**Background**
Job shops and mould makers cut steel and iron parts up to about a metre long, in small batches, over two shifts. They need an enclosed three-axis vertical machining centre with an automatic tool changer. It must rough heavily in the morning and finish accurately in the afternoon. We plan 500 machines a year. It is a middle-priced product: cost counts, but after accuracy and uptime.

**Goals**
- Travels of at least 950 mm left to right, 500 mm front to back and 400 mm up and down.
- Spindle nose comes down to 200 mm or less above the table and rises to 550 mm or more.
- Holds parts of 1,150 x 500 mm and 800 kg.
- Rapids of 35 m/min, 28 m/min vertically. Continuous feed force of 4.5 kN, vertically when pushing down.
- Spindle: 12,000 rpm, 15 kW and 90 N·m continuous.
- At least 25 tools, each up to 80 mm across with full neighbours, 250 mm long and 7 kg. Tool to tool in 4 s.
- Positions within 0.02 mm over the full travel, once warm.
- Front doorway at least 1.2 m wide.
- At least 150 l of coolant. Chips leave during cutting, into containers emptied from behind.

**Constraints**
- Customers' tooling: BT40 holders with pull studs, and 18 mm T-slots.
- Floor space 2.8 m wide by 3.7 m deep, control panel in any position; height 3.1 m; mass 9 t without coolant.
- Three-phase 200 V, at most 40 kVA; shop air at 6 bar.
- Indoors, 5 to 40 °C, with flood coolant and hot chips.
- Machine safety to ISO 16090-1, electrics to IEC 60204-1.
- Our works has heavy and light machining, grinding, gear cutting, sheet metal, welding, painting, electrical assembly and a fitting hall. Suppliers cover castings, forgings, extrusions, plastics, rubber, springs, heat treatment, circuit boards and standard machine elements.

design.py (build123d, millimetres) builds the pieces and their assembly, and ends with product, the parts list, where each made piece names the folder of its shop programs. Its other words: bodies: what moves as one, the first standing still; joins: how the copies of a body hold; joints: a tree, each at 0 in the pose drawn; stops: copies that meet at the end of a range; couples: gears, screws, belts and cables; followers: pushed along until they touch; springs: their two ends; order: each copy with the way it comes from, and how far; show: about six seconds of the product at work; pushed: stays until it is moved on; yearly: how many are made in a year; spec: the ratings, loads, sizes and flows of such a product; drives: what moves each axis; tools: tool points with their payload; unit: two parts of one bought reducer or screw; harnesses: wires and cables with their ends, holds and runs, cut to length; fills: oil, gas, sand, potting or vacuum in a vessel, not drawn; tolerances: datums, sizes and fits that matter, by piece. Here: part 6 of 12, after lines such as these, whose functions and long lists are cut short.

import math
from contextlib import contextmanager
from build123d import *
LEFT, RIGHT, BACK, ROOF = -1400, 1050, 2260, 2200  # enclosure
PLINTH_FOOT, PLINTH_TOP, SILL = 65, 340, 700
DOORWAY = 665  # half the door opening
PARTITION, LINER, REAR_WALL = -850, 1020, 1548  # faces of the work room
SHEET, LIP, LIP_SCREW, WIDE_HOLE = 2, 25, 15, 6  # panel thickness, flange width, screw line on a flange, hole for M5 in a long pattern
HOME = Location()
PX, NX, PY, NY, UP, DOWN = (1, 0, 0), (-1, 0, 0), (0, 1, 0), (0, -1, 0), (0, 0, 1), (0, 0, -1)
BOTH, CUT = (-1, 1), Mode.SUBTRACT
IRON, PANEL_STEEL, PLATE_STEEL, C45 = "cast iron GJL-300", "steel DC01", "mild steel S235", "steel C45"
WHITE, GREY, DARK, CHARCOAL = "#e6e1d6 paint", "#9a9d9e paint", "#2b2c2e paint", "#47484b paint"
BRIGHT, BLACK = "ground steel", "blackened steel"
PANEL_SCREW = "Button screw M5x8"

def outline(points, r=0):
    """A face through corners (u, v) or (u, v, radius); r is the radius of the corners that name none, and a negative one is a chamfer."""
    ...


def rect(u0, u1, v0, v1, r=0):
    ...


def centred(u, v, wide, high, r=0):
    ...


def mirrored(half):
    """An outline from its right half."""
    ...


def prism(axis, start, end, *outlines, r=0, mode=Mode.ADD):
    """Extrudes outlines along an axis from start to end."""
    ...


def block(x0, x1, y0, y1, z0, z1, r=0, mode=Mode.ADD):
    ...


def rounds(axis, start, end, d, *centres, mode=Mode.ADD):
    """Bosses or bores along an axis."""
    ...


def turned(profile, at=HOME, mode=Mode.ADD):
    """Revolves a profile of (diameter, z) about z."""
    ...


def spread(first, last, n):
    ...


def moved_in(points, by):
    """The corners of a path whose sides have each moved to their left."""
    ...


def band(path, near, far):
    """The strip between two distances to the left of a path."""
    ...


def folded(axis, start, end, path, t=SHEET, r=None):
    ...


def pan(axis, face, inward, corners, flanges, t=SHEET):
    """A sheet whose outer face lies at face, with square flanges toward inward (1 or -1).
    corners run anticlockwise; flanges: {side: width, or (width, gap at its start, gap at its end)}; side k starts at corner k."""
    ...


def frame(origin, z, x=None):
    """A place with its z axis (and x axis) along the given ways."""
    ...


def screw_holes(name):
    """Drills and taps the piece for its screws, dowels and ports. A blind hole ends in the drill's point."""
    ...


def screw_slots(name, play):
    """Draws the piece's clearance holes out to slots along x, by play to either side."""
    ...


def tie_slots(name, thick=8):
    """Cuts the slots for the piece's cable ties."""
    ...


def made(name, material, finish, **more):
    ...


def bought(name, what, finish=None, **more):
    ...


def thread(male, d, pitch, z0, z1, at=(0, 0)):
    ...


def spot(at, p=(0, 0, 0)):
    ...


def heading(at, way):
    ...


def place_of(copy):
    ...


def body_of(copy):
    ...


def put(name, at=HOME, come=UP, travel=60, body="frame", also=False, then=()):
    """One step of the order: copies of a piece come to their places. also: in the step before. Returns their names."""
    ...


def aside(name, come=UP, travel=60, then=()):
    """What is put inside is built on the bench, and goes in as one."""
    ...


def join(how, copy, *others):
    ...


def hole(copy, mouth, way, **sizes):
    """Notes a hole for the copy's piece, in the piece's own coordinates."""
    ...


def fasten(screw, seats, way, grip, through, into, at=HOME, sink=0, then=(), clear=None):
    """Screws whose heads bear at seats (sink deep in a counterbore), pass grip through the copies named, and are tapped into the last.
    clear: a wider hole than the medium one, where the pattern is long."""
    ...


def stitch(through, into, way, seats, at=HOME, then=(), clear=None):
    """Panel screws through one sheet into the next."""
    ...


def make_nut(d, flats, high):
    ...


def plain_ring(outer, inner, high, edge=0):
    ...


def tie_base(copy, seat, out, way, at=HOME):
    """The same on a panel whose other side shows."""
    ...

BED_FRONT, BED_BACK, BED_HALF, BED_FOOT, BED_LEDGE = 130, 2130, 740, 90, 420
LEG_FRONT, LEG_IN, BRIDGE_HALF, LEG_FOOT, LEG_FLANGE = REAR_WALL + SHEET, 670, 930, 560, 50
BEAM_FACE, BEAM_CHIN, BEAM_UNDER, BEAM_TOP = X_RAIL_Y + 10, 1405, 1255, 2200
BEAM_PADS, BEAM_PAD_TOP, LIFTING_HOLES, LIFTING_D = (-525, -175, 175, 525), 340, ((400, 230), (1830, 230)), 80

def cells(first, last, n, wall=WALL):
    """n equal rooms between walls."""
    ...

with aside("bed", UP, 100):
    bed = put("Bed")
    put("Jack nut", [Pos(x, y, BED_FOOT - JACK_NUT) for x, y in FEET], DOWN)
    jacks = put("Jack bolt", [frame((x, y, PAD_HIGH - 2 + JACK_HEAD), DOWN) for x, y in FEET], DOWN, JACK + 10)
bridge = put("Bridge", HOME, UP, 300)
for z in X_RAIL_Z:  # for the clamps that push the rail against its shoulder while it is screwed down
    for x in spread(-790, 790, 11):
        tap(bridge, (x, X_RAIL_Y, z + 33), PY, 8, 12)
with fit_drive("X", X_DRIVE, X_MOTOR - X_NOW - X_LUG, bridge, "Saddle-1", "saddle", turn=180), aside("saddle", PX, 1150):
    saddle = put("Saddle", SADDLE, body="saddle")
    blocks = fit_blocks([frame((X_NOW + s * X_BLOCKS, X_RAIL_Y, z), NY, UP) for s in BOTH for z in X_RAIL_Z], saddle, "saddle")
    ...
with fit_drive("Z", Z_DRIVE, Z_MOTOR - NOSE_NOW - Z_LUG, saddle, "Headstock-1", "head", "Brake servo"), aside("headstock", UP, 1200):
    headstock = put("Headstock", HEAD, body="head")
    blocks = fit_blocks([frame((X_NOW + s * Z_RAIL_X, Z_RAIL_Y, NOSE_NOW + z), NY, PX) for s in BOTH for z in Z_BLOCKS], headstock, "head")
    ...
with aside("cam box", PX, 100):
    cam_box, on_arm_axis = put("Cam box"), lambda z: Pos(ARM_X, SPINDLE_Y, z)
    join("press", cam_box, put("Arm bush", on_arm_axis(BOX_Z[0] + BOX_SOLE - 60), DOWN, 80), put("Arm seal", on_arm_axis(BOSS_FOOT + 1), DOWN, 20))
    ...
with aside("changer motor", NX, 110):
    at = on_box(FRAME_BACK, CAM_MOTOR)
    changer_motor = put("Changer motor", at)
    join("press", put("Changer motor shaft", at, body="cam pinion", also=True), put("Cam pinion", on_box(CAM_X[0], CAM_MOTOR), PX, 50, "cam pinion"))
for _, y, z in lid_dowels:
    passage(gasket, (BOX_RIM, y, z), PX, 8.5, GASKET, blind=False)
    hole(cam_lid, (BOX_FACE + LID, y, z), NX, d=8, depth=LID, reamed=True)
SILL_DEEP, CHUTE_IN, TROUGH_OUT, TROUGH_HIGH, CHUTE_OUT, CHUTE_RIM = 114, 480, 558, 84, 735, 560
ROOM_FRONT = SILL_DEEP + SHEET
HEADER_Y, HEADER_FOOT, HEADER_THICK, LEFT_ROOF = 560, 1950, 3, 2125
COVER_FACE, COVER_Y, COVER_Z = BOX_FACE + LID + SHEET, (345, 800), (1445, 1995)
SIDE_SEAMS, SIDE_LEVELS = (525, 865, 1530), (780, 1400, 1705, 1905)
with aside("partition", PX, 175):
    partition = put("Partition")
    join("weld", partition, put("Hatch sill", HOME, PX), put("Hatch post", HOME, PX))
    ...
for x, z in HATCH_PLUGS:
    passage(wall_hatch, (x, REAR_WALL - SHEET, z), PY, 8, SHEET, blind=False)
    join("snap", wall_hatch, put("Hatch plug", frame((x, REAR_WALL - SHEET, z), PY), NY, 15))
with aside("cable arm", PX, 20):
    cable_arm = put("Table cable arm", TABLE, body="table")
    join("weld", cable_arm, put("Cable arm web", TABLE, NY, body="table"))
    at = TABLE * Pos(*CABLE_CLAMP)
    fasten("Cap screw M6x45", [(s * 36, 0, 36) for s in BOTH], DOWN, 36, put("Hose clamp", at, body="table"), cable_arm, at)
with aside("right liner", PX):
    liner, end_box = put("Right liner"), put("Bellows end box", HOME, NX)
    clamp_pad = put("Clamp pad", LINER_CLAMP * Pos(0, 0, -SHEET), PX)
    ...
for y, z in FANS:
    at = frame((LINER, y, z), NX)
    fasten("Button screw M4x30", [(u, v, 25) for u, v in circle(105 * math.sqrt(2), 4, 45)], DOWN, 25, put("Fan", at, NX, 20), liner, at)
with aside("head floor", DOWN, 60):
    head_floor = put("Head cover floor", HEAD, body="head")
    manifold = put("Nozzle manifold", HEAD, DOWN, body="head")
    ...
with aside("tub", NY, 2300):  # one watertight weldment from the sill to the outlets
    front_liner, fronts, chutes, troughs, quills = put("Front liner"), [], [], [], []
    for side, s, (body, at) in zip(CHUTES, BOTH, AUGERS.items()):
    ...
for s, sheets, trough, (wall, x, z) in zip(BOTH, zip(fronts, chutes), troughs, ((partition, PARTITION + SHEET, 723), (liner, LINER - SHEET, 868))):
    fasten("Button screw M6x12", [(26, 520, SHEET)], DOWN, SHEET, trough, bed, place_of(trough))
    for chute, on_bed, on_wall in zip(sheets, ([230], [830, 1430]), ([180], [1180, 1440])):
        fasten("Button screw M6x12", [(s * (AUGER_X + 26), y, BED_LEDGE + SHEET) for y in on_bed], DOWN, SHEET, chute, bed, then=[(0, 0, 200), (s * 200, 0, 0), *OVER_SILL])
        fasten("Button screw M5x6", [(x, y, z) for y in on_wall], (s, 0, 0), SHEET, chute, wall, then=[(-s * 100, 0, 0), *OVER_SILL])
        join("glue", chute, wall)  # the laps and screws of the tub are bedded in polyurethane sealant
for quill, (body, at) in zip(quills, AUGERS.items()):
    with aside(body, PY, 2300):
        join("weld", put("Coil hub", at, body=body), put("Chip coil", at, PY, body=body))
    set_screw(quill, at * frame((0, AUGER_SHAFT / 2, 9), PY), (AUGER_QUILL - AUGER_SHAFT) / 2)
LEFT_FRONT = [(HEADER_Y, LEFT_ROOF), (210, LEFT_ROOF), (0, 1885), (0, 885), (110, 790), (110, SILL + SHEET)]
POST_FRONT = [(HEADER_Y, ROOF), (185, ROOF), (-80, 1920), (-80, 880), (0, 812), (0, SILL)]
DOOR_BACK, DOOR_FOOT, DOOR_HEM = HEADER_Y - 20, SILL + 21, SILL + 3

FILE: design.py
LEAF = {"Inner": [(DOOR_BACK, 2160), (190, 2160), (-40, 1900), (-40, 888), (55, 806), (55, DOOR_HEM)],
        "Outer": [(DOOR_BACK, ROOF), (175, ROOF), (-80, 1920), (-80, 880), (2, 820), (2, DOOR_HEM)]}
LEAF_X, LEAF_TRAVEL = {"Inner": (-700, -10), "Outer": (-30, DOORWAY - 3)}, {"Inner": 680, "Outer": 1325}
WINDOW_X, WINDOW_Z, WINDOW, GRID, GRID_BAR = {"Inner": -350, "Outer": 275}, 1336, (410, 556), (5, 12), 10
PANE, PANE_LAP, PANE_CORNER = 8, 32, 8
WINDOW_STUDS = [(i * (WINDOW[0] / 2 + 18), j * (WINDOW[1] / 2 + 18)) for i in (-1, 0, 1) for j in (-1, 0, 1) if i or j]
TRACK_X, TRACK_DROP, SLIDER, SLIDER_IN, SHOE_IN, RIB, GUIDE_BAR = (-1370, 660), 15, 80, 80, 16, 18, (8, 15)
FOOT_LONG, SHOE_X, SHOE_FOOT, SHOE_PLAY = 680, 265, 4, 0.3
GUIDE_END = {"Inner": -50, "Outer": TRACK_X[1]}  # the outer bar dams the sill, which drains past the inner one into the work room
TRACKS = {which: Pos(0, HEADER_Y, path[0][1] - TRACK_DROP) for which, path in LEAF.items()}
HANDLE_X, HANDLE_Z, HANDLE_LONG, HANDLE_D, HANDLE_BOW, HANDLE_POSTS, HANDLE_OFF = 550, 1160, 520, 25, 24, 200, 52
LOADING_X, LOADING_Z, LOADING_WINDOW, LOADING_GAP = (LEFT, -885), (921, 1614), (-1238, -1000, 1072, 1422), 3
LOADING_PANEL, LOADING_PULL = (-1331, 1250), (-932, 1288)
APRON_SEAM, LEFT_SEAM = -185, 570
VALANCE_Y, VALANCE_Z = 200, (1833, 2110)
FASCIA_FRONT, FASCIA_TOP, FASCIA_LIP = 475, 2520, 80
FILTER_Y, FILTER_Z, SIDE_HATCH = (1105, 1468), (1545, 1900), (278, 503, 1393, 1675)
CABINET_X, CABINET_Y, CABINET_Z = (-450, RIGHT), (BACK + SHEET, 2640), (560, 2050)
BEAM_Z, BEAM_HALF, MIDDLE = PLINTH_TOP - SHEET, (RIGHT - LEFT) / 2 - 7, (LEFT + RIGHT) / 2
BEAM_LEG, BEAM_DROP, BEAM_WALL = 120, 80, 8  # angle EN 10056
LEFT_PANEL = (BACK - LEFT_SEAM) / 2
DUCT = [(-930, BEAM_TOP), (-400, BEAM_TOP), (-400, 2485), (-595, 2485), (-662, 2585), (-930, 2585)]
DUCT_Y = (1300, 1560)


@made("Guard beam", PLATE_STEEL, DARK)
def make_guard_beam():
    with BuildPart() as p:
        prism("X", -BEAM_HALF, BEAM_HALF, [(0, 0), (BEAM_LEG, 0), (BEAM_LEG, BEAM_WALL), (BEAM_WALL, BEAM_WALL), (BEAM_WALL, BEAM_DROP), (0, BEAM_DROP)])
        screw_holes("Guard beam")
    return p.part


def plinth_half(name, left, right):
    with BuildPart() as p:
        seam = {1: (LIP, 0, BEAM_WALL)} if right == APRON_SEAM else {3: (LIP, BEAM_WALL, 0)}
        pan("Y", 0, 1, rect(left, right, PLINTH_FOOT, PLINTH_TOP), {1: SIDE_SEAMS[0], 2: 35, 3: SIDE_SEAMS[0]} | seam)
        screw_holes(name)
    return p.part


@made("Front plinth", PANEL_STEEL, DARK)
def make_front_plinth():
    return plinth_half("Front plinth", APRON_SEAM, RIGHT)


@made("Left front plinth", PANEL_STEEL, DARK)
def make_left_front_plinth():
    return plinth_half("Left front plinth", LEFT, APRON_SEAM)


def side_plinth(name, x, inward):
    with BuildPart() as p:
        face = x + inward * SHEET
        folded("Y", 40, BACK, [(face + inward * 35, PLINTH_TOP), (face, PLINTH_TOP), (face, PLINTH_FOOT)][::inward])
        screw_holes(name)
    return p.part


@made("Right plinth", PANEL_STEEL, DARK)
def make_right_plinth():
    return side_plinth("Right plinth", RIGHT, -1)


@made("Left plinth", PANEL_STEEL, DARK)
def make_left_plinth():
    return side_plinth("Left plinth", LEFT, 1)


APRON = [(SILL_DEEP, SILL - 28), (SILL_DEEP, SILL), (0, SILL), (0, PLINTH_TOP), (35, PLINTH_TOP)]


@made("Apron strap", PANEL_STEEL, WHITE)
def make_apron_strap():  # closes the seam from behind
    with BuildPart() as p:
        folded("X", APRON_SEAM - 25, APRON_SEAM + 25, [(SILL_DEEP - 4, SILL - SHEET), (SHEET, SILL - SHEET), (SHEET, PLINTH_TOP + 6)])
    return p.part


def apron(name, start, end):
    with BuildPart() as p:
        folded("X", start, end, APRON)
        screw_holes(name)
    return p.part


@made("Left apron", PANEL_STEEL, WHITE)
def make_left_apron():
    return apron("Left apron", LEFT + SHEET, APRON_SEAM - 1)


@made("Right apron", PANEL_STEEL, WHITE)
def make_right_apron():
    return apron("Right apron", APRON_SEAM + 1, RIGHT - SHEET)


@made("Left front", PANEL_STEEL, WHITE)
def make_left_front():
    with BuildPart() as p:
        folded("X", LEFT + SHEET, -DOORWAY, [(HEADER_Y, LEFT_ROOF - 33), *LEFT_FRONT, (84, SILL + SHEET)])
        prism("Y", 0, SHEET, rect(LEFT, LOADING_X[1] + LOADING_GAP, LOADING_Z[0] - LOADING_GAP, LOADING_Z[1] + LOADING_GAP), mode=CUT)
        prism("Y", HEADER_Y - SHEET, HEADER_Y, rect(PARTITION - 5, PARTITION + 3, LEFT_ROOF - 40, LEFT_ROOF - 10), mode=CUT)  # passes the partition
        screw_holes("Left front")
    return p.part


@made("Right post", PANEL_STEEL, WHITE)
def make_right_post():
    with BuildPart() as p:
        folded("X", DOORWAY, RIGHT - SHEET, [(HEADER_Y, ROOF - 33), *POST_FRONT, (32, SILL)])
        screw_holes("Right post")
    return p.part


def jamb(front, x, deep):
    with BuildPart() as p:
        edge = moved_in([(deep + 150, front[0][1]), *front[1:-1], (front[-1][0], SILL + 6)], [SHEET] * 5)
        prism("X", x, x + SHEET, [*edge, (deep + 75, SILL + 6), (deep + 75, 820), (deep, 900), (deep, 1900), (deep + 150, 2060)], r=2 * SHEET)
    return p.part


@made("Left jamb", PANEL_STEEL, WHITE)
def make_left_jamb():
    return jamb(LEFT_FRONT, -DOORWAY - SHEET, 100)


@made("Right jamb", PANEL_STEEL, WHITE)
def make_right_jamb():
    return jamb(POST_FRONT, DOORWAY, 130)


def side_panel(name, corners, flanged, *openings, x=RIGHT):
    with BuildPart() as p:
        inward = -1 if x == RIGHT else 1
        pan("X", x, inward, corners, {k: (LIP, 3, 3) for k in flanged})
        if openings:
            prism("X", x, x + inward * SHEET, *openings, mode=CUT)
        screw_holes(name)
    return p.part


@made("Right front side", PANEL_STEEL, WHITE)
def make_right_front_side():
    y, z, (y0, y1, z0, z1) = SIDE_SEAMS[0], SIDE_LEVELS[2], SIDE_HATCH
    return side_panel("Right front side", [(0, PLINTH_TOP), (y, PLINTH_TOP), (y, z), (POST_FRONT[2][0], z), *POST_FRONT[3:5]], (1, 2), rect(y0 + 45, y1 - 45, z0 + 45, z1 - 45, 10))


@made("Right top side", PANEL_STEEL, WHITE)
def make_right_top_side():
    y, (z0, z1) = SIDE_SEAMS[1], SIDE_LEVELS[2:]
    return side_panel("Right top side", [(POST_FRONT[2][0], z0), (y, z0), (y, z1), (FASCIA_FRONT, z1), (FASCIA_FRONT, ROOF), *POST_FRONT[1:3]], (0, 2))


@made("Right middle side", PANEL_STEEL, WHITE)
def make_right_middle_side():
    (y0, y1, y2), (z0, z1, z2, _) = SIDE_SEAMS, SIDE_LEVELS
    return side_panel("Right middle side", [(y0, z0), (y2, z0), (y2, z1), (y1, z1), (y1, z2), (y0, z2)], range(6))


@made("Right lower side", PANEL_STEEL, WHITE)
def make_right_lower_side():
    return side_panel("Right lower side", rect(SIDE_SEAMS[0], SIDE_SEAMS[2], PLINTH_TOP, SIDE_LEVELS[0]), range(4))


@made("Filter panel", PANEL_STEEL, WHITE)
def make_filter_panel():
    return side_panel("Filter panel", rect(*SIDE_SEAMS[1:], SIDE_LEVELS[1], SIDE_LEVELS[3]), range(4), rect(FILTER_Y[0] + 35, FILTER_Y[1] - 35, FILTER_Z[0] + 35, FILTER_Z[1] - 35, 10))


@made("Right rear side", PANEL_STEEL, DARK)
def make_right_rear_side():
    return side_panel("Right rear side", rect(SIDE_SEAMS[2], BACK, PLINTH_TOP, SIDE_LEVELS[3]), range(4))


@made("Side hatch", PANEL_STEEL, WHITE)
def make_side_hatch():
    with BuildPart() as p:
        prism("X", RIGHT, RIGHT + SHEET, rect(*SIDE_HATCH, 3))
        screw_holes("Side hatch")
    return p.part


@bought("Filter box", "louvred air filter unit 360 x 355 x 50", WHITE, grams=2200)
def make_filter_box():
    with BuildPart() as p:
        prism("X", RIGHT, RIGHT + 50, rect(*FILTER_Y, *FILTER_Z, 4))
        prism("X", RIGHT, RIGHT + 47, rect(FILTER_Y[0] + 30, FILTER_Y[1] - 30, FILTER_Z[0] + 30, FILTER_Z[1] - 20), mode=CUT)
        prism("X", RIGHT + 47, RIGHT + 50, *[rect(*ys, *zs) for ys in cells(FILTER_Y[0] + 30, FILTER_Y[1] - 30, 6, 5) for zs in cells(FILTER_Z[0] + 30, FILTER_Z[1] - 20, 18, 5)], mode=CUT)
        rounds("Y", FILTER_Y[0] - 8, FILTER_Y[0], 16, (RIGHT + 28, 1675))  # thumb screw of the mat's drawer
        screw_holes("Filter box")
    return p.part


@made("Fascia", PANEL_STEEL, DARK)
def make_fascia():
    with BuildPart() as p:
        pan("X", RIGHT, -1, [(FASCIA_FRONT, SIDE_LEVELS[3]), (BACK, SIDE_LEVELS[3]), (BACK, 2090), (1760, FASCIA_TOP), (FASCIA_FRONT, FASCIA_TOP)],
            {0: LIP, 1: LIP, 2: FASCIA_LIP, 3: (FASCIA_LIP, 0, 4)})
        screw_holes("Fascia")
    return p.part


@made("Fascia gusset", PANEL_STEEL, DARK)
def make_fascia_gusset():
    with BuildPart() as p:
        x, high = RIGHT - SHEET, FASCIA_TOP - ROOF
        pan("Y", FASCIA_FRONT, 1, [(x - FASCIA_LIP - high + 25, ROOF), (x, ROOF), (x, FASCIA_TOP), (x - FASCIA_LIP, FASCIA_TOP), (x - FASCIA_LIP - high + 25, ROOF + 25)], {0: LIP, 1: (LIP, 0, 8)})
        screw_holes("Fascia gusset")
    return p.part


@made("Left front side", PANEL_STEEL, WHITE)
def make_left_front_side():
    z0, z1 = LOADING_Z[0] - LOADING_GAP, LOADING_Z[1] + LOADING_GAP
    return side_panel("Left front side", [(0, PLINTH_TOP), (LEFT_SEAM, PLINTH_TOP), (LEFT_SEAM, LEFT_ROOF), *LEFT_FRONT[1:3], (0, z1), (33, z1), (33, z0), (0, z0),
                                          *LEFT_FRONT[3:5], (LEFT_FRONT[4][0], SILL), (0, SILL)], (1,), x=LEFT)


@made("Left side", PANEL_STEEL, WHITE)
def make_left_side():
    return side_panel("Left side", rect(0, LEFT_PANEL, PLINTH_TOP, LEFT_ROOF - SHEET), range(4), x=LEFT)


@made("Magazine roof", PANEL_STEEL, WHITE)
def make_magazine_roof():
    with BuildPart() as p:
        edge, bridge_end = PARTITION - SHEET, -BRIDGE_HALF - 5
        pan("Z", LEFT_ROOF, -1, [(LEFT, LEFT_SEAM), (edge, LEFT_SEAM), (edge, 1200), (bridge_end, 1200), (bridge_end, BACK), (LEFT, BACK)], {1: LIP})
        screw_holes("Magazine roof")
    return p.part


def trough_gap(s):
    return rect(s * (CHUTE_IN - 4), s * (TROUGH_OUT + 4), BED_LEDGE - 4, BED_LEDGE + TROUGH_HIGH + 4, 3)


@made("Rear panel", PANEL_STEEL, WHITE)
def make_rear_panel():
    with BuildPart() as p:
        pan("Y", BACK + SHEET, -1, rect(LEFT, CABINET_X[0] - 1, PLINTH_TOP, LEFT_ROOF), {0: (40, 40, 0)})
        prism("Y", BACK, BACK + SHEET, trough_gap(-1), mode=CUT)
        tie_slots("Rear panel")
        screw_holes("Rear panel")
    return p.part


@made("Rear skirt", PANEL_STEEL, DARK)
def make_rear_skirt():
    with BuildPart() as p:
        pan("Y", BACK + SHEET, -1, rect(*CABINET_X, PLINTH_TOP, CABINET_Z[0]), {0: (40, 0, 40)})
        prism("Y", BACK, BACK + SHEET, trough_gap(1), mode=CUT)
        screw_holes("Rear skirt")
    return p.part


@made("Header", PANEL_STEEL, WHITE)
def make_header():
    with BuildPart() as p:
        folded("X", TRACK_X[0] - 2, RIGHT - 4, [(HEADER_Y + 40, ROOF), (HEADER_Y, ROOF), (HEADER_Y, HEADER_FOOT), (HEADER_Y + 40, HEADER_FOOT)], HEADER_THICK)
        prism("Y", HEADER_Y, HEADER_Y + 40, rect(LEFT, COVER_FACE + 3, HEADER_FOOT, 2090), rect(LINER - 2, RIGHT, HEADER_FOOT, 2095), mode=CUT)
        tie_slots("Header")
        screw_holes("Header")
    return p.part


@made("Lamp valance", PANEL_STEEL, WHITE)
def make_lamp_valance():
    with BuildPart() as p:
        front, (foot, top) = VALANCE_Y, VALANCE_Z
        folded("X", 2 - DOORWAY, DOORWAY - 2, [(HEADER_Y, top - 70), (HEADER_Y, top), (front + 60, top), (front, top - 55), (front, foot + 20)])
        screw_holes("Lamp valance")
    return p.part


@made("Valance lip", PANEL_STEEL, WHITE)
def make_valance_lip():
    with BuildPart() as p:
        front, foot = VALANCE_Y + SHEET, VALANCE_Z[0]
        folded("X", 2 - DOORWAY, DOORWAY - 2, [(front, foot + 48), (front, foot), (front + 38, foot)])
        screw_holes("Valance lip")
    return p.part


@made("Cable duct side", PANEL_STEEL, DARK)
def make_cable_duct_side():
    with BuildPart() as p:
        prism("Y", 0, SHEET, DUCT, r=2 * SHEET)
    return p.part


@made("Cable duct", PANEL_STEEL, DARK)
def make_cable_duct():
    with BuildPart() as p:
        folded("Y", DUCT_Y[0] + SHEET, DUCT_Y[1], [(DUCT[1][0] - 30, BEAM_TOP), *DUCT[1:], DUCT[0], (DUCT[0][0] + 40, BEAM_TOP)])
        screw_holes("Cable duct")
    return p.part


# ------------------------------------------------------------------------ Doors
def leaf(which):
    with BuildPart() as p:
        path, x = LEAF[which], WINDOW_X[which]
        folded("X", *LEAF_X[which], [(DOOR_BACK, path[0][1] - 26), *path])
        wide, high = (size / 2 + GRID_BAR for size in WINDOW)
        openings = [rect(*xs, *zs, 2) for xs in cells(x - wide, x + wide, GRID[0], GRID_BAR) for zs in cells(WINDOW_Z - high, WINDOW_Z + high, GRID[1], GRID_BAR)]
        prism("Y", path[2][0], path[2][0] + SHEET, *openings, mode=CUT)
        screw_holes(f"{which} door")
    return p.part


@made("Inner door", PANEL_STEEL, GREY)
def make_inner_door():
    return leaf("Inner")


@made("Outer door", PANEL_STEEL, GREY)
def make_outer_door():
    return leaf("Outer")


@made("Door foot", PANEL_STEEL, GREY)
def make_door_foot():  # it carries the shoes, and its drip edge hooks behind the guide bar
    with BuildPart() as p:
        folded("X", -FOOT_LONG / 2, FOOT_LONG / 2, [(SHEET, DOOR_FOOT + 20), (SHEET, DOOR_FOOT), (30, DOOR_FOOT), (30, DOOR_HEM)])
        screw_holes("Door foot")
    return p.part


def door_rib(which, deep=RIB):
    with BuildPart() as p:
        path = LEAF[which]
        prism("X", 0, 3, band([(DOOR_BACK - 6, path[0][1]), *path[1:-1], (path[-1][0], DOOR_FOOT + 6)], SHEET, SHEET + deep), r=2 * SHEET)
    return p.part


@made("Inner door rib", PANEL_STEEL, GREY)
def make_inner_door_rib():
    return door_rib("Inner")


@made("Outer door rib", PANEL_STEEL, GREY)
def make_outer_door_rib():
    return door_rib("Outer")


@made("Outer door stile", PANEL_STEEL, GREY)
def make_outer_door_stile():
    return door_rib("Outer", 40)


def window_light(size):
    return centred(0, 0, size[0] + 6, size[1] + 6, 5)


def glazing(name, size, thick, hollow):
    with BuildPart() as p:
        prism("Z", 0, thick, centred(0, 0, size[0] + 2 * PANE_LAP, size[1] + 2 * PANE_LAP, PANE_CORNER))
        if hollow:
            prism("Z", 0, thick, window_light(size), mode=CUT)
        screw_holes(name)
    return p.part


@made("Window gasket", "rubber NBR", "black rubber")
def make_window_gasket():
    return glazing("Window gasket", WINDOW, SHEET, True)


@made("Window pane", "PC", "clear")
def make_window_pane():
    return glazing("Window pane", WINDOW, PANE, False)


@made("Window frame", PANEL_STEEL, GREY)
def make_window_frame():
    return glazing("Window frame", WINDOW, SHEET, True)


@made("Loading pane", "PC", "#22241f plastic")
def make_loading_pane():
    x0, x1, z0, z1 = LOADING_WINDOW
    return glazing("Loading pane", (x1 - x0, z1 - z0), PANE, False)


@bought("Stud M5x20", "STUD M5x20")
def make_clinch_stud():
    with BuildPart() as p:
        rounds("Z", 0, 20, 5)
    return p.part


@bought("Nut M5", "ISO4032 M5")
def make_stud_nut():
    return make_nut(5, 8, 4.7)


@bought("Door track", "roller track 28 with sliders", "zinc steel", grams=2000)
def make_door_track():
    with BuildPart() as p:
        prism("X", *TRACK_X, [(v, u) for u, v in mirrored([(14, 0), (14, -13), (7, -13), (7, -11), (11, -11), (11, -3)])])
        screw_slots("Door track", 3)
    return p.part


@bought("Door slider", "roller track 28 with sliders", "zinc steel", grams=150)
def make_door_slider():
    with BuildPart() as p:
        prism("X", -SLIDER / 2, SLIDER / 2, [(v, u) for u, v in mirrored([(7, -6), (7, -3.05), (10.95, -3.05), (10.95, -10.95), (6.5, -10.95), (6.5, DOOR_BACK - HEADER_Y)])])
        screw_holes("Door slider")
    return p.part


@bought("Door stop", "buffered end stop for roller track 28", "black plastic", grams=10)
def make_door_stop():
    with BuildPart() as p:
        block(-10, 10, -13, -3, -6.5, 6.5)
        screw_holes("Door stop")
    return p.part


def guide_bar(which):
    with BuildPart() as p:
        block(TRACK_X[0], GUIDE_END[which], -GUIDE_BAR[0] / 2, GUIDE_BAR[0] / 2, 0, GUIDE_BAR[1])
        screw_holes(f"{which} guide bar")
    return p.part


@made("Inner guide bar", "stainless steel 304", "brushed stainless steel")
def make_inner_guide_bar():
    return guide_bar("Inner")


@made("Outer guide bar", "stainless steel 304", "brushed stainless steel")
def make_outer_guide_bar():
    return guide_bar("Outer")


@made("Door shoe", "acetal (POM)", "black plastic")
def make_door_shoe():
    with BuildPart() as p:
        wide, high = GUIDE_BAR
        block(-25, 25, -11, 11, SHOE_FOOT, DOOR_FOOT - SILL, r=1)
        block(-25, 25, -wide / 2 - SHOE_PLAY, wide / 2 + SHOE_PLAY, SHOE_FOOT, high + 0.5, mode=CUT)
        screw_holes("Door shoe")
    return p.part


CATCH_X, CATCH_Y, CATCH_THICK, CATCH_PAD = LEAF_X["Inner"][1], (340, 420), 5, 6
DRIVER_ENDS = (CATCH_X - CATCH_THICK - CATCH_PAD, CATCH_X + CATCH_PAD + LEAF_TRAVEL["Outer"] - LEAF_TRAVEL["Inner"])


@made("Door catch", PLATE_STEEL, GREY)
def make_door_catch():
    with BuildPart() as p:
        z = LEAF["Inner"][0][1]
        folded("Y", *CATCH_Y, [(CATCH_X - 60, z), (CATCH_X, z), (CATCH_X, z + 28)], CATCH_THICK)
    return p.part


@made("Door driver", PLATE_STEEL, GREY)
def make_door_driver():  # its ends take the inner leaf along, and lock it with the outer one
    with BuildPart() as p:
        near, far, top = DRIVER_ENDS[0] - CATCH_THICK, DRIVER_ENDS[1] + CATCH_THICK, ROOF - SHEET
        folded("Y", *CATCH_Y, [(far, top - 29), (far, top), (near, top), (near, top - 29)], CATCH_THICK)
    return p.part


@bought("Driver pad", "self-adhesive rubber buffer 70 x 15 x 6", "black rubber", material="rubber NBR", grams=8)
def make_driver_pad():
    with BuildPart() as p:
        prism("Z", 0, CATCH_PAD, centred(0, 0, 70, 15, 2))
    return p.part


@made("Door handle", "stainless steel 304", "polished stainless steel")
def make_door_handle():
    with BuildPart() as p:
        sag = HANDLE_BOW * (2 * HANDLE_POSTS / HANDLE_LONG) ** 2
        bow = Edge.make_three_point_arc((0, HANDLE_BOW - sag, -HANDLE_LONG / 2), (0, -sag, 0), (0, HANDLE_BOW - sag, HANDLE_LONG / 2))
        sweep(Plane(bow @ 0, PX, bow % 0) * Face(Wire.make_circle(HANDLE_D / 2)), bow)
        rounds("Y", 8, 20, 20, (0, -HANDLE_POSTS), (0, HANDLE_POSTS), mode=CUT)  # seats of the posts
        screw_holes("Door handle")
    return p.part


@made("Handle post", "aluminium 6061-T6", "black anodised aluminium")
def make_handle_post():
    return plain_ring(19.8, 6.6, HANDLE_OFF - 8)


@made("Door striker", PANEL_STEEL, GREY)
def make_door_striker():
    with BuildPart() as p:
        x = LEAF_X["Outer"][1]
        folded("Y", 420, 530, [(x - 45, ROOF), (x, ROOF), (x, ROOF + 70)], 3)
        screw_holes("Door striker")
    return p.part


# The coded tongue on the striker enters the lock's head. A spring shoots the bolt through its eye, and the solenoid draws it when all stands still.
GUARD_LOCK, DOOR_LOCK = "guard-locking safety switch 24 V, coded, 1000 N", Pos(DOORWAY + 8, 445, ROOF)
LOCK_TONGUE, TONGUE_Z, TONGUE_FOOT, TONGUE_PLAY, BOLT_D, BOLT_X, BOLT_Z, BOLT_STROKE = (26, 18, 4), 16, 8, 1.5, 8, 14, (8, 26), 12  # the tongue: reach, width, thickness

@bought("Door lock", GUARD_LOCK, "#b3261e plastic", grams=440)
def make_door_lock():
    reach, wide, thick = (size + 2 * TONGUE_PLAY for size in LOCK_TONGUE)
    with BuildPart() as p:
        block(0, 110, -20, 20, 0, 40, r=3)
        prism("X", 0, reach, centred(0, TONGUE_Z, wide, thick), mode=CUT)
        rounds("Z", BOLT_Z[0], BOLT_Z[1] + BOLT_STROKE, BOLT_D + 0.1, (BOLT_X, 0), mode=CUT)
        screw_holes("Door lock")
    return p.part


@bought("Door lock bolt", GUARD_LOCK, BRIGHT, grams=10)
def make_door_lock_bolt():
    with BuildPart() as p:
        rounds("Z", *BOLT_Z, BOLT_D, (BOLT_X, 0))
    return p.part


@bought("Door tongue", "coded tongue actuator for the guard lock, 1000 N", "brushed stainless steel", material="stainless steel 304", grams=65)
def make_door_tongue():
    (reach, wide, thick), back = LOCK_TONGUE, LEAF_X["Outer"][1] - DOOR_LOCK.position.X
    with BuildPart() as p:
        prism("X", back, back + TONGUE_FOOT, centred(0, TONGUE_Z, 42, 18, 3))
        prism("Z", TONGUE_Z - thick / 2, TONGUE_Z + thick / 2, [(back, -wide / 2), (reach, -wide / 2, -3), (reach, wide / 2, -3), (back, wide / 2)])
        rounds("Z", 0, 2 * TONGUE_Z, BOLT_D + 2, (BOLT_X, 0), mode=CUT)
        screw_holes("Door tongue")
    return p.part


@made("Loading door", PANEL_STEEL, WHITE)
def make_loading_door():
    with BuildPart() as p:
        pan("Y", 0, 1, rect(*LOADING_X, *LOADING_Z), {0: 20, 1: 20, 2: 20, 3: 30})
        prism("Y", 0, SHEET, rect(*LOADING_WINDOW, 4), centred(*LOADING_PANEL, 54, 240, 3), centred(*LOADING_PULL, 22, 96, 2), mode=CUT)
        screw_holes("Loading door")
    return p.part


@bought("Door pull", "snap-in flush pull 28 x 106", "#d8d2c4 plastic", material="ABS", grams=20)
def make_door_pull():
    with BuildPart() as p:
        prism("Z", 0, 2, centred(0, 0, 28, 106, 3))
        prism("Z", -15, 0, centred(0, 0, 21.8, 95.8, 2))
        prism("Y", -20, 20, mirrored([(10.9, -8), (11.5, -SHEET)]))
        prism("Z", -13.5, 2, centred(0, 0, 18.8, 92, 2), mode=CUT)
    return p.part


@bought("Magazine panel", "magazine button panel 24 V: jog, index, manual", "black plastic", grams=400)
def make_magazine_panel():
    with BuildPart() as p:
        prism("Z", 0, 5, centred(0, 0, 68, 286, 3))
        prism("Z", -40, 0, centred(0, 0, 52, 238, 3))
        rounds("Z", 5, 10, 24, (0, 95), (0, 40), (0, -15))
        rounds("Z", -14, 5, 46, (0, -92), mode=CUT)  # the stop button lies sunk, as the leaves pass over it
        button_seats(-14, (0, -92))
        screw_holes("Magazine panel")
    return p.part


BUTTON_THREAD, BUTTON_GRIP = [thread(True, 22, 1, -2, -16)], 5


@bought("Button nut", "fixing nut M22 x 1 for push buttons", "black plastic", grams=2, threads=[thread(False, 22, 1, 0, 6)])
def make_button_nut():
    return plain_ring(28, 22, 6)


def button_seats(face, *centres):
    rounds("Z", -40, face, 22.3, *centres, mode=CUT)  # 22 hole
    rounds("Z", -40, face - BUTTON_GRIP, 36, *centres, mode=CUT)


def fit_button(name, at, body):
    put(name, at, heading(at, UP), 60, body)
    put("Button nut", at * Pos(0, 0, -BUTTON_GRIP - 6), heading(at, DOWN), 50, body)


@bought("Emergency stop", "emergency stop button 22, mushroom 40, two break contacts", "#d8261e plastic", grams=70, threads=BUTTON_THREAD)
def make_emergency_stop():
    with BuildPart() as p:
        turned([(0, -35), (22, -35), (22, 0), (29, 0), (29, 16), (40, 18), (40, 30, 7), (0, 30)])
    return p.part


@bought("Loading door switch", "safety switch 24 V with magnetic latch", "#b3261e plastic", grams=150)
def make_loading_door_switch():
    with BuildPart() as p:
        block(-45, 0, 0, 30, -45, 45, r=2)
        screw_holes("Loading door switch")
    return p.part


@bought("Hinge", "friction hinge 56 x 50 with stop at 90 degrees", "black plastic", grams=40)
def make_hinge(name="Hinge"):
    with BuildPart() as p:
        block(5.5, 28, 2, 5, -25, 25)
        rounds("Z", -25, 25, 5)
        for s in BOTH:
            rounds("Z", s * 10, s * 25, 9.6)
            prism("Z", s * 10, s * 25, rect(0, 8, 2, 5), rect(-2, 2, -12, 0))
        screw_holes(name)
    return p.part


@bought("Hinge leaf", "friction hinge 56 x 50 with stop at 90 degrees", "black plastic", grams=30)
def make_hinge_leaf(name="Hinge leaf"):
    with BuildPart() as p:
        block(-28, -5.5, 2, 5, -25, 25)
        block(-8, 0, 2, 5, -9.95, 9.95)
        rounds("Z", -9.95, 9.95, 9.6)
        rounds("Z", -10, 10, 5.04, mode=CUT)
        screw_holes(name)
    return p.part


def hang(door, wall, places):
    """Hinges between a door and its wall."""
    pairs = []
    for at in places:
        pairs.append([put("Hinge", at, heading(at, NY), 20), put("Hinge leaf", at, body=body_of(door), also=True)])
        for part, into, x in zip(pairs[-1], (wall, door), (17, -17)):
            fasten(PANEL_SCREW, [(x, 2, s * 15) for s in BOTH], PY, 3, part, into, at)
    return pairs[0]


def glaze(door, at, studs, layers):
    """Studs pressed into a door, the layers of its window over them, and nuts. The z of at points inward from the door's face."""
    body, inward, depth = body_of(door), heading(at, UP), SHEET
    for stud in studs:
        hole(door, spot(at, stud), inward, d=5, depth=SHEET)
    join("press", door, *put("Stud M5x20", [at * Pos(*stud) for stud in studs], heading(at, DOWN), 25, body))
    for name, thick in layers:
        layer = put(name, at * Pos(0, 0, depth), inward, 25, body)
        for stud in studs:
            hole(layer, spot(at, (*stud, depth)), inward, d=5.5, depth=thick)
        depth += thick
    put("Nut M5", [at * Pos(*stud, depth) for stud in studs], inward, 15, body)


beams = []
for y, s in ((BED_FRONT, -1), (BED_BACK, 1)):
    at = Pos(MIDDLE, y, BEAM_Z) * Rot(0, 0, 90 + 90 * s)
    beams.append(put("Guard beam", at * Rot(180, 0, 0), heading(at, NY)))
    fasten("Cap screw M12x30", [(x, y + s * BEAM_WALL, BEAM_Z - 50) for x in BEAM_PADS], (0, -s, 0), BEAM_WALL, beams[-1], bed)
plinths = {}
for name, x, s in (("Left plinth", LEFT, -1), ("Right plinth", RIGHT, 1)):
    plinths[x] = put(name, HOME, (s, 0, 0))
    fasten("Button screw M6x12", [(x - s * 25, BED_FRONT - 60, PLINTH_TOP)], DOWN, SHEET, plinths[x], beams[0])
with aside("front plinth", NY, 550):
    front_plinths = {"L": put("Left front plinth"), "R": put("Front plinth", HOME, PX)}
    stitch(*front_plinths.values(), PX, [(APRON_SEAM - SHEET, LIP_SCREW, z) for z in (PLINTH_FOOT + 45, PLINTH_TOP - 45)])
for side, x, way in (("L", LEFT, PX), ("R", RIGHT, NX)):
    stitch(front_plinths[side], plinths[x], way, [(x, SIDE_SEAMS[0] - 20, z) for z in (PLINTH_FOOT + 45, PLINTH_TOP - 45)])
with aside("apron", NY, 130):
    aprons = {"L": put("Left apron")}
    strap = put("Apron strap", HOME, PX)
    aprons["R"] = put("Right apron", HOME, PX)
    join("weld", strap, *aprons.values())
    for which, path in LEAF.items():
        at = Pos(0, path[-1][0] + SHOE_IN, SILL)
        bar = put(f"{which} guide bar", at)
        for side, xs in (("L", (-1320, -790, -520, -260)), ("R", (-110, 250, 610))):
            fasten("Button screw M5x10", [(x, 0, -SHEET) for x in xs if x < GUIDE_END[which]], UP, SHEET, aprons[side], bar, at)
for side, xs in (("L", (-1275, -800)), ("R", (790, 980))):
    fasten("Button screw M6x12", [(x, 22, PLINTH_TOP + SHEET) for x in xs], DOWN, 2 * SHEET, [aprons[side], front_plinths[side]], beams[0])
for side, xs in (("L", (-780, -540)), ("R", (540, 760))):
    stitch(front_liner, aprons[side], NY, [(x, ROOM_FRONT, SILL - 17) for x in xs])
join("glue", front_liner, *aprons.values())

at = Pos(PARTITION - SHEET, 20, 1500)
loading_switch = put("Loading door switch", at, NX, 20)
stitch(partition, loading_switch, NX, [(SHEET, 15, s * 30) for s in BOTH], at)
with aside("left front", UP, 7, then=[(0, -8, 10), (0, -432, 0), (-30, 0, 0)]):
    left_front = put("Left front")
    left_corner = put("Left front side", HOME, NX)
    join("weld", left_front, left_corner, put("Left jamb", HOME, PX))
    to_loading_door = [tie_base(left_front, (-1080, SHEET, 1720), PY, NX), tie_base(left_corner, (LEFT + SHEET, 130, 1620), PX, DOWN)]
stitch(left_front, aprons["L"], DOWN, [(x, 94, SILL + SHEET) for x in spread(LEFT + 60, -DOORWAY - 60, 3)])
ahead, left_sides = left_corner, []
for k in range(2):
    at = Pos(0, LEFT_SEAM + k * LEFT_PANEL, 0)
    left_sides.append(put("Left side", at, NX))
    stitch(left_sides[-1], ahead, NY, [(LEFT + LIP_SCREW, SHEET, z) for z in spread(450, 2020, 3)], at, then=[(30, 0, 0)], clear=WIDE_HOLE)
    stitch(left_sides[-1], plinths[LEFT], DOWN, [(LEFT + LIP_SCREW, y, PLINTH_TOP + SHEET) for y in (150, 600)], at, then=[(30, 0, 0)])
    ahead = left_sides[-1]
seam, (y0, y1, y2), (z0, z1, z2, z3) = RIGHT - LIP_SCREW, SIDE_SEAMS, SIDE_LEVELS
with aside("right wall", NY, 100, then=[(40, 0, 0)]):
    post = put("Right post")
    front_side, top_side = put("Right front side", HOME, PX), put("Right top side", HOME, PX)
    join("weld", post, front_side, top_side, put("Right jamb", HOME, NX))
    corners = [(RIGHT + SHEET, y, z) for y in (SIDE_HATCH[0] + 25, SIDE_HATCH[1] - 25) for z in (SIDE_HATCH[2] + 25, SIDE_HATCH[3] - 25)]
    stitch(put("Side hatch", HOME, PX), front_side, NX, corners)
    door_lock = [put("Door lock", DOOR_LOCK), put("Door lock bolt", DOOR_LOCK, body="door bolt", also=True)]
    stitch(post, door_lock[0], UP, [(x, 0, -SHEET) for x in (35, 90)], DOOR_LOCK)
with aside("side panels", PX, 100):
    lower_side = put("Right lower side", HOME, PX)
    middle_side = put("Right middle side", HOME, PX)
    stitch(lower_side, middle_side, UP, [(seam, y, z0 - SHEET) for y in (y0 + 100, y2 - 100)])
    filter_panel = put("Filter panel", HOME, PX)
    stitch(filter_panel, middle_side, DOWN, [(seam, y, z1 + SHEET) for y in (y1 + 100, y2 - 100)])
    stitch(filter_panel, put("Filter box", HOME, PX), PX, [(RIGHT - SHEET, y, z) for y in (FILTER_Y[0] + 15, FILTER_Y[1] - 15) for z in (FILTER_Z[0] + 20, FILTER_Z[1] - 20)])
    rear_side = put("Right rear side", HOME, PX)
    for panel, z in ((lower_side, 560), (middle_side, 900), (middle_side, 1300), (filter_panel, 1800)):
        stitch(rear_side, panel, NY, [(seam, y2 + SHEET, z)])
    fascia = put("Fascia", HOME, PX, 100)
    for panel, y in ((filter_panel, 1000), (rear_side, 1650), (rear_side, 2150)):
        stitch(fascia, panel, DOWN, [(seam, y, z3 + SHEET)])
for name, standoffs in wall_standoffs.items():
    for standoff in standoffs:
        stitch(f"{name}-1", standoff, DOWN, [(0, 0, RIGHT - LINER - SHEET)], place_of(standoff))
stitch(post, aprons["R"], DOWN, [(x, 19, SILL + SHEET) for x in spread(DOORWAY + 50, RIGHT - 70, 3)], then=[(0, 0, 250), (0, 250, 0), (-500, 0, 0)])
stitch(lower_side, plinths[RIGHT], DOWN, [(seam, y, PLINTH_TOP + SHEET) for y in (y0 + 100, y2 - 100)], then=[(-30, 0, 0)])
stitch(rear_side, plinths[RIGHT], DOWN, [(seam, y2 + 100, PLINTH_TOP + SHEET)], then=[(-30, 0, 0)])
for panel, x, s in ((rear_side, RIGHT, 1), (left_sides[1], LEFT, -1)):
    fasten("Button screw M6x12", [(x - s * LIP_SCREW, BED_BACK + 90, PLINTH_TOP + SHEET)], DOWN, 2 * SHEET, [panel, plinths[x]], beams[1], then=[(-100 * s, 0, 0)])
header = put("Header", HOME, UP, 300)
fasten(PANEL_SCREW, [(x, HEADER_Y + HEADER_THICK, LEFT_ROOF - 21) for x in (-1300, -1000, -720)], NY, HEADER_THICK, header, left_front, then=[(0, 100, 0)])
fasten(PANEL_SCREW, [(x, HEADER_Y + HEADER_THICK, ROOF - 21) for x in (720, 860, 1000)], NY, HEADER_THICK, header, post)
with aside("valance", NY, 650):
    valance = put("Lamp valance")
    stitch(valance, put("Valance lip", HOME, DOWN), PY, [(x, VALANCE_Y, VALANCE_Z[0] + 33) for x in spread(-625, 625, 6)])
    at = frame((0, 350, VALANCE_Z[1] - SHEET), DOWN)
    fasten(PANEL_SCREW, [(s * 208, 0, 3) for s in BOTH], DOWN, 3, put("Work light", at, DOWN), valance, at)
stitch(valance, header, PY, [(x, HEADER_Y - SHEET, VALANCE_Z[1] - 25) for x in spread(-600, 600, 4)], then=[(0, 0, -300)])
gusset = put("Fascia gusset", HOME, NX, 100)
stitch(gusset, post, DOWN, [(x, FASCIA_FRONT + LIP_SCREW, ROOF + SHEET) for x in (740, 990)])
stitch(fascia, gusset, NX, [(RIGHT, FASCIA_FRONT + LIP_SCREW, z) for z in (ROOF + 50, FASCIA_TOP - 50)])
magazine_roof = put("Magazine roof", HOME, UP, 30)
stitch(partition, magazine_roof, NX, [(PARTITION, y, LEFT_ROOF - LIP_SCREW) for y in (680, 1140)])
for k, panel in enumerate(left_sides):
    stitch(magazine_roof, panel, DOWN, [(LEFT + LIP_SCREW, LEFT_SEAM + k * LEFT_PANEL + y, LEFT_ROOF) for y in (120, LEFT_PANEL - 120)])
rear_panel = put("Rear panel", HOME, PY, 120)
stitch(rear_panel, left_sides[1], NY, [(LEFT + LIP_SCREW, BACK + SHEET, z) for z in spread(450, 2020, 3)], clear=WIDE_HOLE)
rear_skirt = put("Rear skirt", HOME, PY, 120)
stitch(rear_skirt, rear_side, NY, [(seam, BACK + SHEET, z) for z in (390, 520)])
with aside("cable duct"):
    duct = put("Cable duct")
    join("weld", duct, put("Cable duct side", Pos(0, DUCT_Y[0], 0), NY))
fasten("Button screw M6x12", [(x, y, BEAM_TOP + SHEET) for x in (DUCT[0][0] + 25, DUCT[1][0] - 18) for y in (DUCT_Y[0] + 50, DUCT_Y[1] - 30)], DOWN, SHEET, duct, bridge)

with aside("loading door", NY, 80):
    loading_door = put("Loading door", body="loading door")
    x0, x1, z0, z1 = LOADING_WINDOW
    glaze(loading_door, frame(((x0 + x1) / 2, 0, (z0 + z1) / 2), PY), [(i * ((x1 - x0) / 2 + 18), j * ((z1 - z0) / 2 + 18)) for i in BOTH for j in BOTH], [("Loading pane", PANE)])
    join("snap", loading_door, put("Door pull", frame((LOADING_PULL[0], 0, LOADING_PULL[1]), NY), NY, 20, "loading door"))
    at = frame((LOADING_PANEL[0], 0, LOADING_PANEL[1]), NY)
    magazine_panel = put("Magazine panel", at, NY, 50, "loading door")
    fasten("Button screw M4x6", [(0, s * 132, -SHEET) for s in BOTH], UP, SHEET, loading_door, magazine_panel, at)
    fit_button("Emergency stop", at * Pos(0, -92, -14), "loading door")
    on_loading_door = tie_base(loading_door, (LOADING_PANEL[0] + 10, SHEET, 1440), PY, DOWN)
loading_hinge_at = (LEFT - 5, 31.5)
loading_hinge = hang(loading_door, left_corner, [frame((*loading_hinge_at, z), DOWN, PY) for z in (LOADING_Z[0] + 100, LOADING_Z[1] - 100)])

# ======================================================================== Pendant
BOOM_FRONT, BOOM_BACK, BOOM_Z, BOOM_THICK, BOOM_LIP = -265, POST_FRONT[2][0], (1705, 1900), 3, 55
SWIVEL, SWIVEL_D, PENDANT_TOP, PENDANT_TURN = (764, -200), 105, 1648, 59
PENDANT_WIDE, PENDANT_DEEP, PENDANT_HIGH, KNEE, LEAN = 430, 135, 895, 410, 12
PENDANT = Pos(*SWIVEL, PENDANT_TOP) * Rot(0, 0, -PENDANT_TURN) * Pos(135, -76, 0)  # the middle of its top front edge
TOE = -(PENDANT_HIGH - KNEE) * math.tan(math.radians(LEAN))
PENDANT_SECTION = [(PENDANT_DEEP, 0), (0, 0), (0, -KNEE), (TOE, -PENDANT_HIGH), (PENDANT_DEEP, -PENDANT_HIGH)]
UPPER_FACE = frame((0, 0, 0), NY)
LOWER_FACE = Pos(0, 0, -KNEE) * Rot(-LEAN, 0, 0) * UPPER_FACE
BEZEL, SCREEN, SCREEN_AT, LAMP_AT = 9, (304, 228), -238, (978, -150)
UNITS = {"Switch panel": (UPPER_FACE, 37, 200, -84, -8), "Display unit": (UPPER_FACE, -200, 200, -405, -88),
         "Keyboard unit": (LOWER_FACE, -200, 200, -152, -6), "Machine panel": (LOWER_FACE, -200, 200, -308, -156)}
BLANKS = [UPPER_FACE * Pos(-47, -46)] + [LOWER_FACE * Pos(u, v) for u in (-117, 39) for v in (-350, -422)]
STOP_AT, START_AT, HOLD_AT, KNOBS = (170, -189), (170, -240), (170, -282), [(-146, -266), (-32, -270), (51, -272)]
GRIP_X, GRIP_DROP, GRIP_D, GRIP_Y, HANDWHEEL_LONG = (20, 190), 40, 10, TOE + 12, 160


def key_grid(u, v, columns, rows, pitch=20):
    return [(u + pitch * i, v - 20.5 * j) for i in range(columns) for j in range(rows)]


KEYS = {"Switch panel": [(72, -33), (72, -63), (119, -63)],
        "Display unit": key_grid(-148.5, -380, 10, 1, 33),
        "Keyboard unit": key_grid(-168, -62, 10, 4) + key_grid(-158, -38, 3, 1) + key_grid(-79, -38, 5, 1) + key_grid(38, -39, 2, 1) + key_grid(38, -82, 2, 3) + key_grid(88, -41, 4, 5)
        + [(-98, -123.5), (138, -123)],  # the last two widen the space and enter keys
        "Machine panel": key_grid(-118, -177, 3, 1) + key_grid(-163, -203, 5, 1) + key_grid(-50, -177, 2, 2) + key_grid(-4, -177, 4, 2) + key_grid(85, -178, 3, 2)
        + key_grid(-162, -232, 2, 1, 32) + key_grid(-96, -244, 2, 3) + key_grid(-50, -232, 3, 1) + key_grid(38, -233, 3, 1) + [(120, -232), (120, -281)]}


@made("Pendant arm", PANEL_STEEL, WHITE)
def make_pendant_arm():
    with BuildPart() as p:
        path = [(DOORWAY + BOOM_LIP, BOOM_BACK), (DOORWAY, BOOM_BACK), (DOORWAY, BOOM_FRONT), (RIGHT, BOOM_FRONT), (RIGHT, BOOM_BACK), (RIGHT - BOOM_LIP, BOOM_BACK)]
        folded("Z", BOOM_Z[0] + BOOM_THICK, BOOM_Z[1] - BOOM_THICK, path, BOOM_THICK)
        screw_holes("Pendant arm")
    return p.part


def boom_plate(name, z, cable_hole, at):
    with BuildPart() as p:
        block(DOORWAY, RIGHT, BOOM_FRONT, BOOM_BACK, z, z + BOOM_THICK, r=2 * BOOM_THICK)
        rounds("Z", z, z + BOOM_THICK, cable_hole, at, mode=CUT)
        screw_holes(name)
    return p.part


@made("Pendant arm floor", PANEL_STEEL, WHITE)
def make_pendant_arm_floor():
    return boom_plate("Pendant arm floor", BOOM_Z[0], 50, SWIVEL)


@made("Pendant arm top", PANEL_STEEL, WHITE)
def make_pendant_arm_top():
    return boom_plate("Pendant arm top", BOOM_Z[1] - BOOM_THICK, 16, LAMP_AT)


@bought("Lamp base", "three-tier signal lamp 60, 24 V 5 W", "chrome", grams=200)
def make_lamp_base():
    with BuildPart() as p:
        turned([(0, 0), (70, 0), (70, 45), (60, 50), (60, 100), (0, 100)])
        screw_holes("Lamp base")
    return p.part


@bought("Lamp tiers", "three-tier signal lamp 60, 24 V 5 W", "#bfe6c8 plastic", grams=200)
def make_lamp_tiers():
    with BuildPart() as p:
        turned([(0, 100), *[(d, z + rise) for z in (100, 147, 194) for d, rise in ((57, 0), (60, 2), (60, 45))], (50, 242), (0, 242)])
    return p.part


def sector(r, start, end):
    return [(0, 0), *[(r * math.cos(a), r * math.sin(a)) for a in map(math.radians, spread(start, end, 4))]]


@bought("Swivel", "pendant swivel coupling 105 with friction brake and stops", "black paint", grams=900)
def make_swivel():
    with BuildPart() as p:
        turned([(50, 0), (SWIVEL_D, 0), (SWIVEL_D, -30), (66, -30), (66, -24), (84, -24), (84, -16), (50, -16)])
        prism("Z", -30, -24, sector(60, -10, 10 + PENDANT_TURN), mode=CUT)
        screw_holes("Swivel")
    return p.part


@bought("Swivel neck", "pendant swivel coupling 105 with friction brake and stops", "black paint", grams=700)
def make_swivel_neck():
    with BuildPart() as p:
        foot = PENDANT_TOP - BOOM_Z[0]
        prism("Z", -31, -24.1, sector(50, -10, 10))
        turned([(0, foot), (SWIVEL_D, foot), (SWIVEL_D, -30.1), (65.9, -30.1), (65.9, -24), (83.9, -24), (83.9, -16.1), (0, -16.1)])
        rounds("Z", foot, 0, 50, mode=CUT)
        screw_holes("Swivel neck")
    return p.part


@made("Pendant shell", PANEL_STEEL, CHARCOAL)
def make_pendant_shell():
    with BuildPart() as p:
        half = PENDANT_WIDE / 2 - SHEET
        folded("X", -half, half, [(PENDANT_DEEP, -LIP), *PENDANT_SECTION, (PENDANT_DEEP, LIP - PENDANT_HIGH)])
        for face, u0, u1, v0, v1 in UNITS.values():
            extrude(face * outline(rect(u0 + 18, u1 - 14, v0 + 10, v1 - 10, 3)), amount=SHEET, dir=heading(face, DOWN), mode=CUT)
        rounds("Z", -SHEET, 0, 50, spot(PENDANT.inverse(), (*SWIVEL, 0))[:2], mode=CUT)
        screw_holes("Pendant shell")
    return p.part


@made("Pendant side", PANEL_STEEL, CHARCOAL)
def make_pendant_side():
    with BuildPart() as p:
        prism("X", 0, SHEET, PENDANT_SECTION, r=2 * SHEET)
    return p.part


@made("Pendant back", PANEL_STEEL, CHARCOAL)
def make_pendant_back():
    with BuildPart() as p:
        prism("Y", PENDANT_DEEP, PENDANT_DEEP + SHEET, centred(0, -PENDANT_HIGH / 2, PENDANT_WIDE, PENDANT_HIGH - 8, 3))
        screw_holes("Pendant back")
    return p.part


def keys(name, mode=Mode.ADD):
    """The keys of a unit, on their mat."""
    us, vs = zip(*KEYS[name])
    prism("Z", 3, 4, rect(min(us) - 8, max(us) + 8, min(vs) - 8, max(vs) + 8), mode=mode)
    prism("Z", 4, BEZEL + 3, *[centred(u, v, 15, 15) for u, v in KEYS[name]], mode=mode)


def panel_unit(name):
    _, u0, u1, v0, v1 = UNITS[name]
    prism("Z", 0, BEZEL, rect(u0, u1, v0, v1, 3))
    prism("Z", -40, 0, rect(u0 + 19, u1 - 15, v0 + 11, v1 - 11, 3))
    keys(name, CUT)
    screw_holes(name)


def keypad(name):
    with BuildPart() as p:
        keys(name)
    return p.part


@bought("Switch panel", "power and key switch panel 24 V", "#3d3e41 plastic", grams=400)
def make_switch_panel():
    with BuildPart() as p:
        panel_unit("Switch panel")
        rounds("Z", BEZEL, BEZEL + 8, 22, (168, -31), (168, -62))
        prism("Z", BEZEL + 8, BEZEL + 26, centred(168, -31, 2, 18), centred(168, -62, 2, 18))
    return p.part


@bought("Switch panel keys", "power and key switch panel 24 V", "#e8c98a plastic", grams=20)
def make_switch_panel_keys():
    return keypad("Switch panel")


@bought("Display unit", "CNC display unit 15 inch, 24 V 60 W", "#4d4e51 plastic", grams=4500)
def make_display_unit():
    with BuildPart() as p:
        panel_unit("Display unit")
        prism("Z", 2, BEZEL, centred(0, SCREEN_AT, *SCREEN), mode=CUT)
        prism("Z", BEZEL - 1, BEZEL, rect(-194, -168, -228, -139, 2), mode=CUT)  # flap of the data ports
    return p.part


@bought("Display unit keys", "CNC display unit 15 inch, 24 V 60 W", "#e4e2da plastic", grams=30)
def make_display_unit_keys():
    return keypad("Display unit")


@bought("Display screen", "CNC display unit 15 inch, 24 V 60 W", "#c9c3d4 plastic", grams=600)
def make_display_screen():
    with BuildPart() as p:
        prism("Z", 2, 4, centred(0, SCREEN_AT, *SCREEN))
    return p.part


@bought("Keyboard unit", "CNC keyboard unit 24 V", "#58595c plastic", grams=1200)
def make_keyboard_unit():
    with BuildPart() as p:
        panel_unit("Keyboard unit")
    return p.part


@bought("Keyboard unit keys", "CNC keyboard unit 24 V", "#e4e2da plastic", grams=150)
def make_keyboard_unit_keys():
    return keypad("Keyboard unit")


@bought("Machine panel", "machine operating panel 24 V with three override switches", "#4d4e51 plastic", grams=1400)
def make_machine_panel():
    with BuildPart() as p:
        panel_unit("Machine panel")
        rounds("Z", BEZEL, BEZEL + 8, 26, *KNOBS)
        prism("Z", BEZEL + 8, BEZEL + 20, *[centred(u, v, 7, 24, 2) for u, v in KNOBS])
        ticks = [Pos(u, v, BEZEL) * Rot(0, 0, a) * outline(centred(0, 18, 1, 4)) for u, v in KNOBS for a in range(-135, 136, 27)]
        extrude(ticks, amount=0.3, dir=DOWN, mode=CUT)
        prism("Z", BEZEL - 1, BEZEL, rect(142, 143, *UNITS["Machine panel"][3:]), mode=CUT)  # the buttons' strip and its screws
        rounds("Z", BEZEL, BEZEL + 1.5, 5, (STOP_AT[0], -161), (STOP_AT[0], -303))
        button_seats(BEZEL, STOP_AT, START_AT, HOLD_AT)
    return p.part
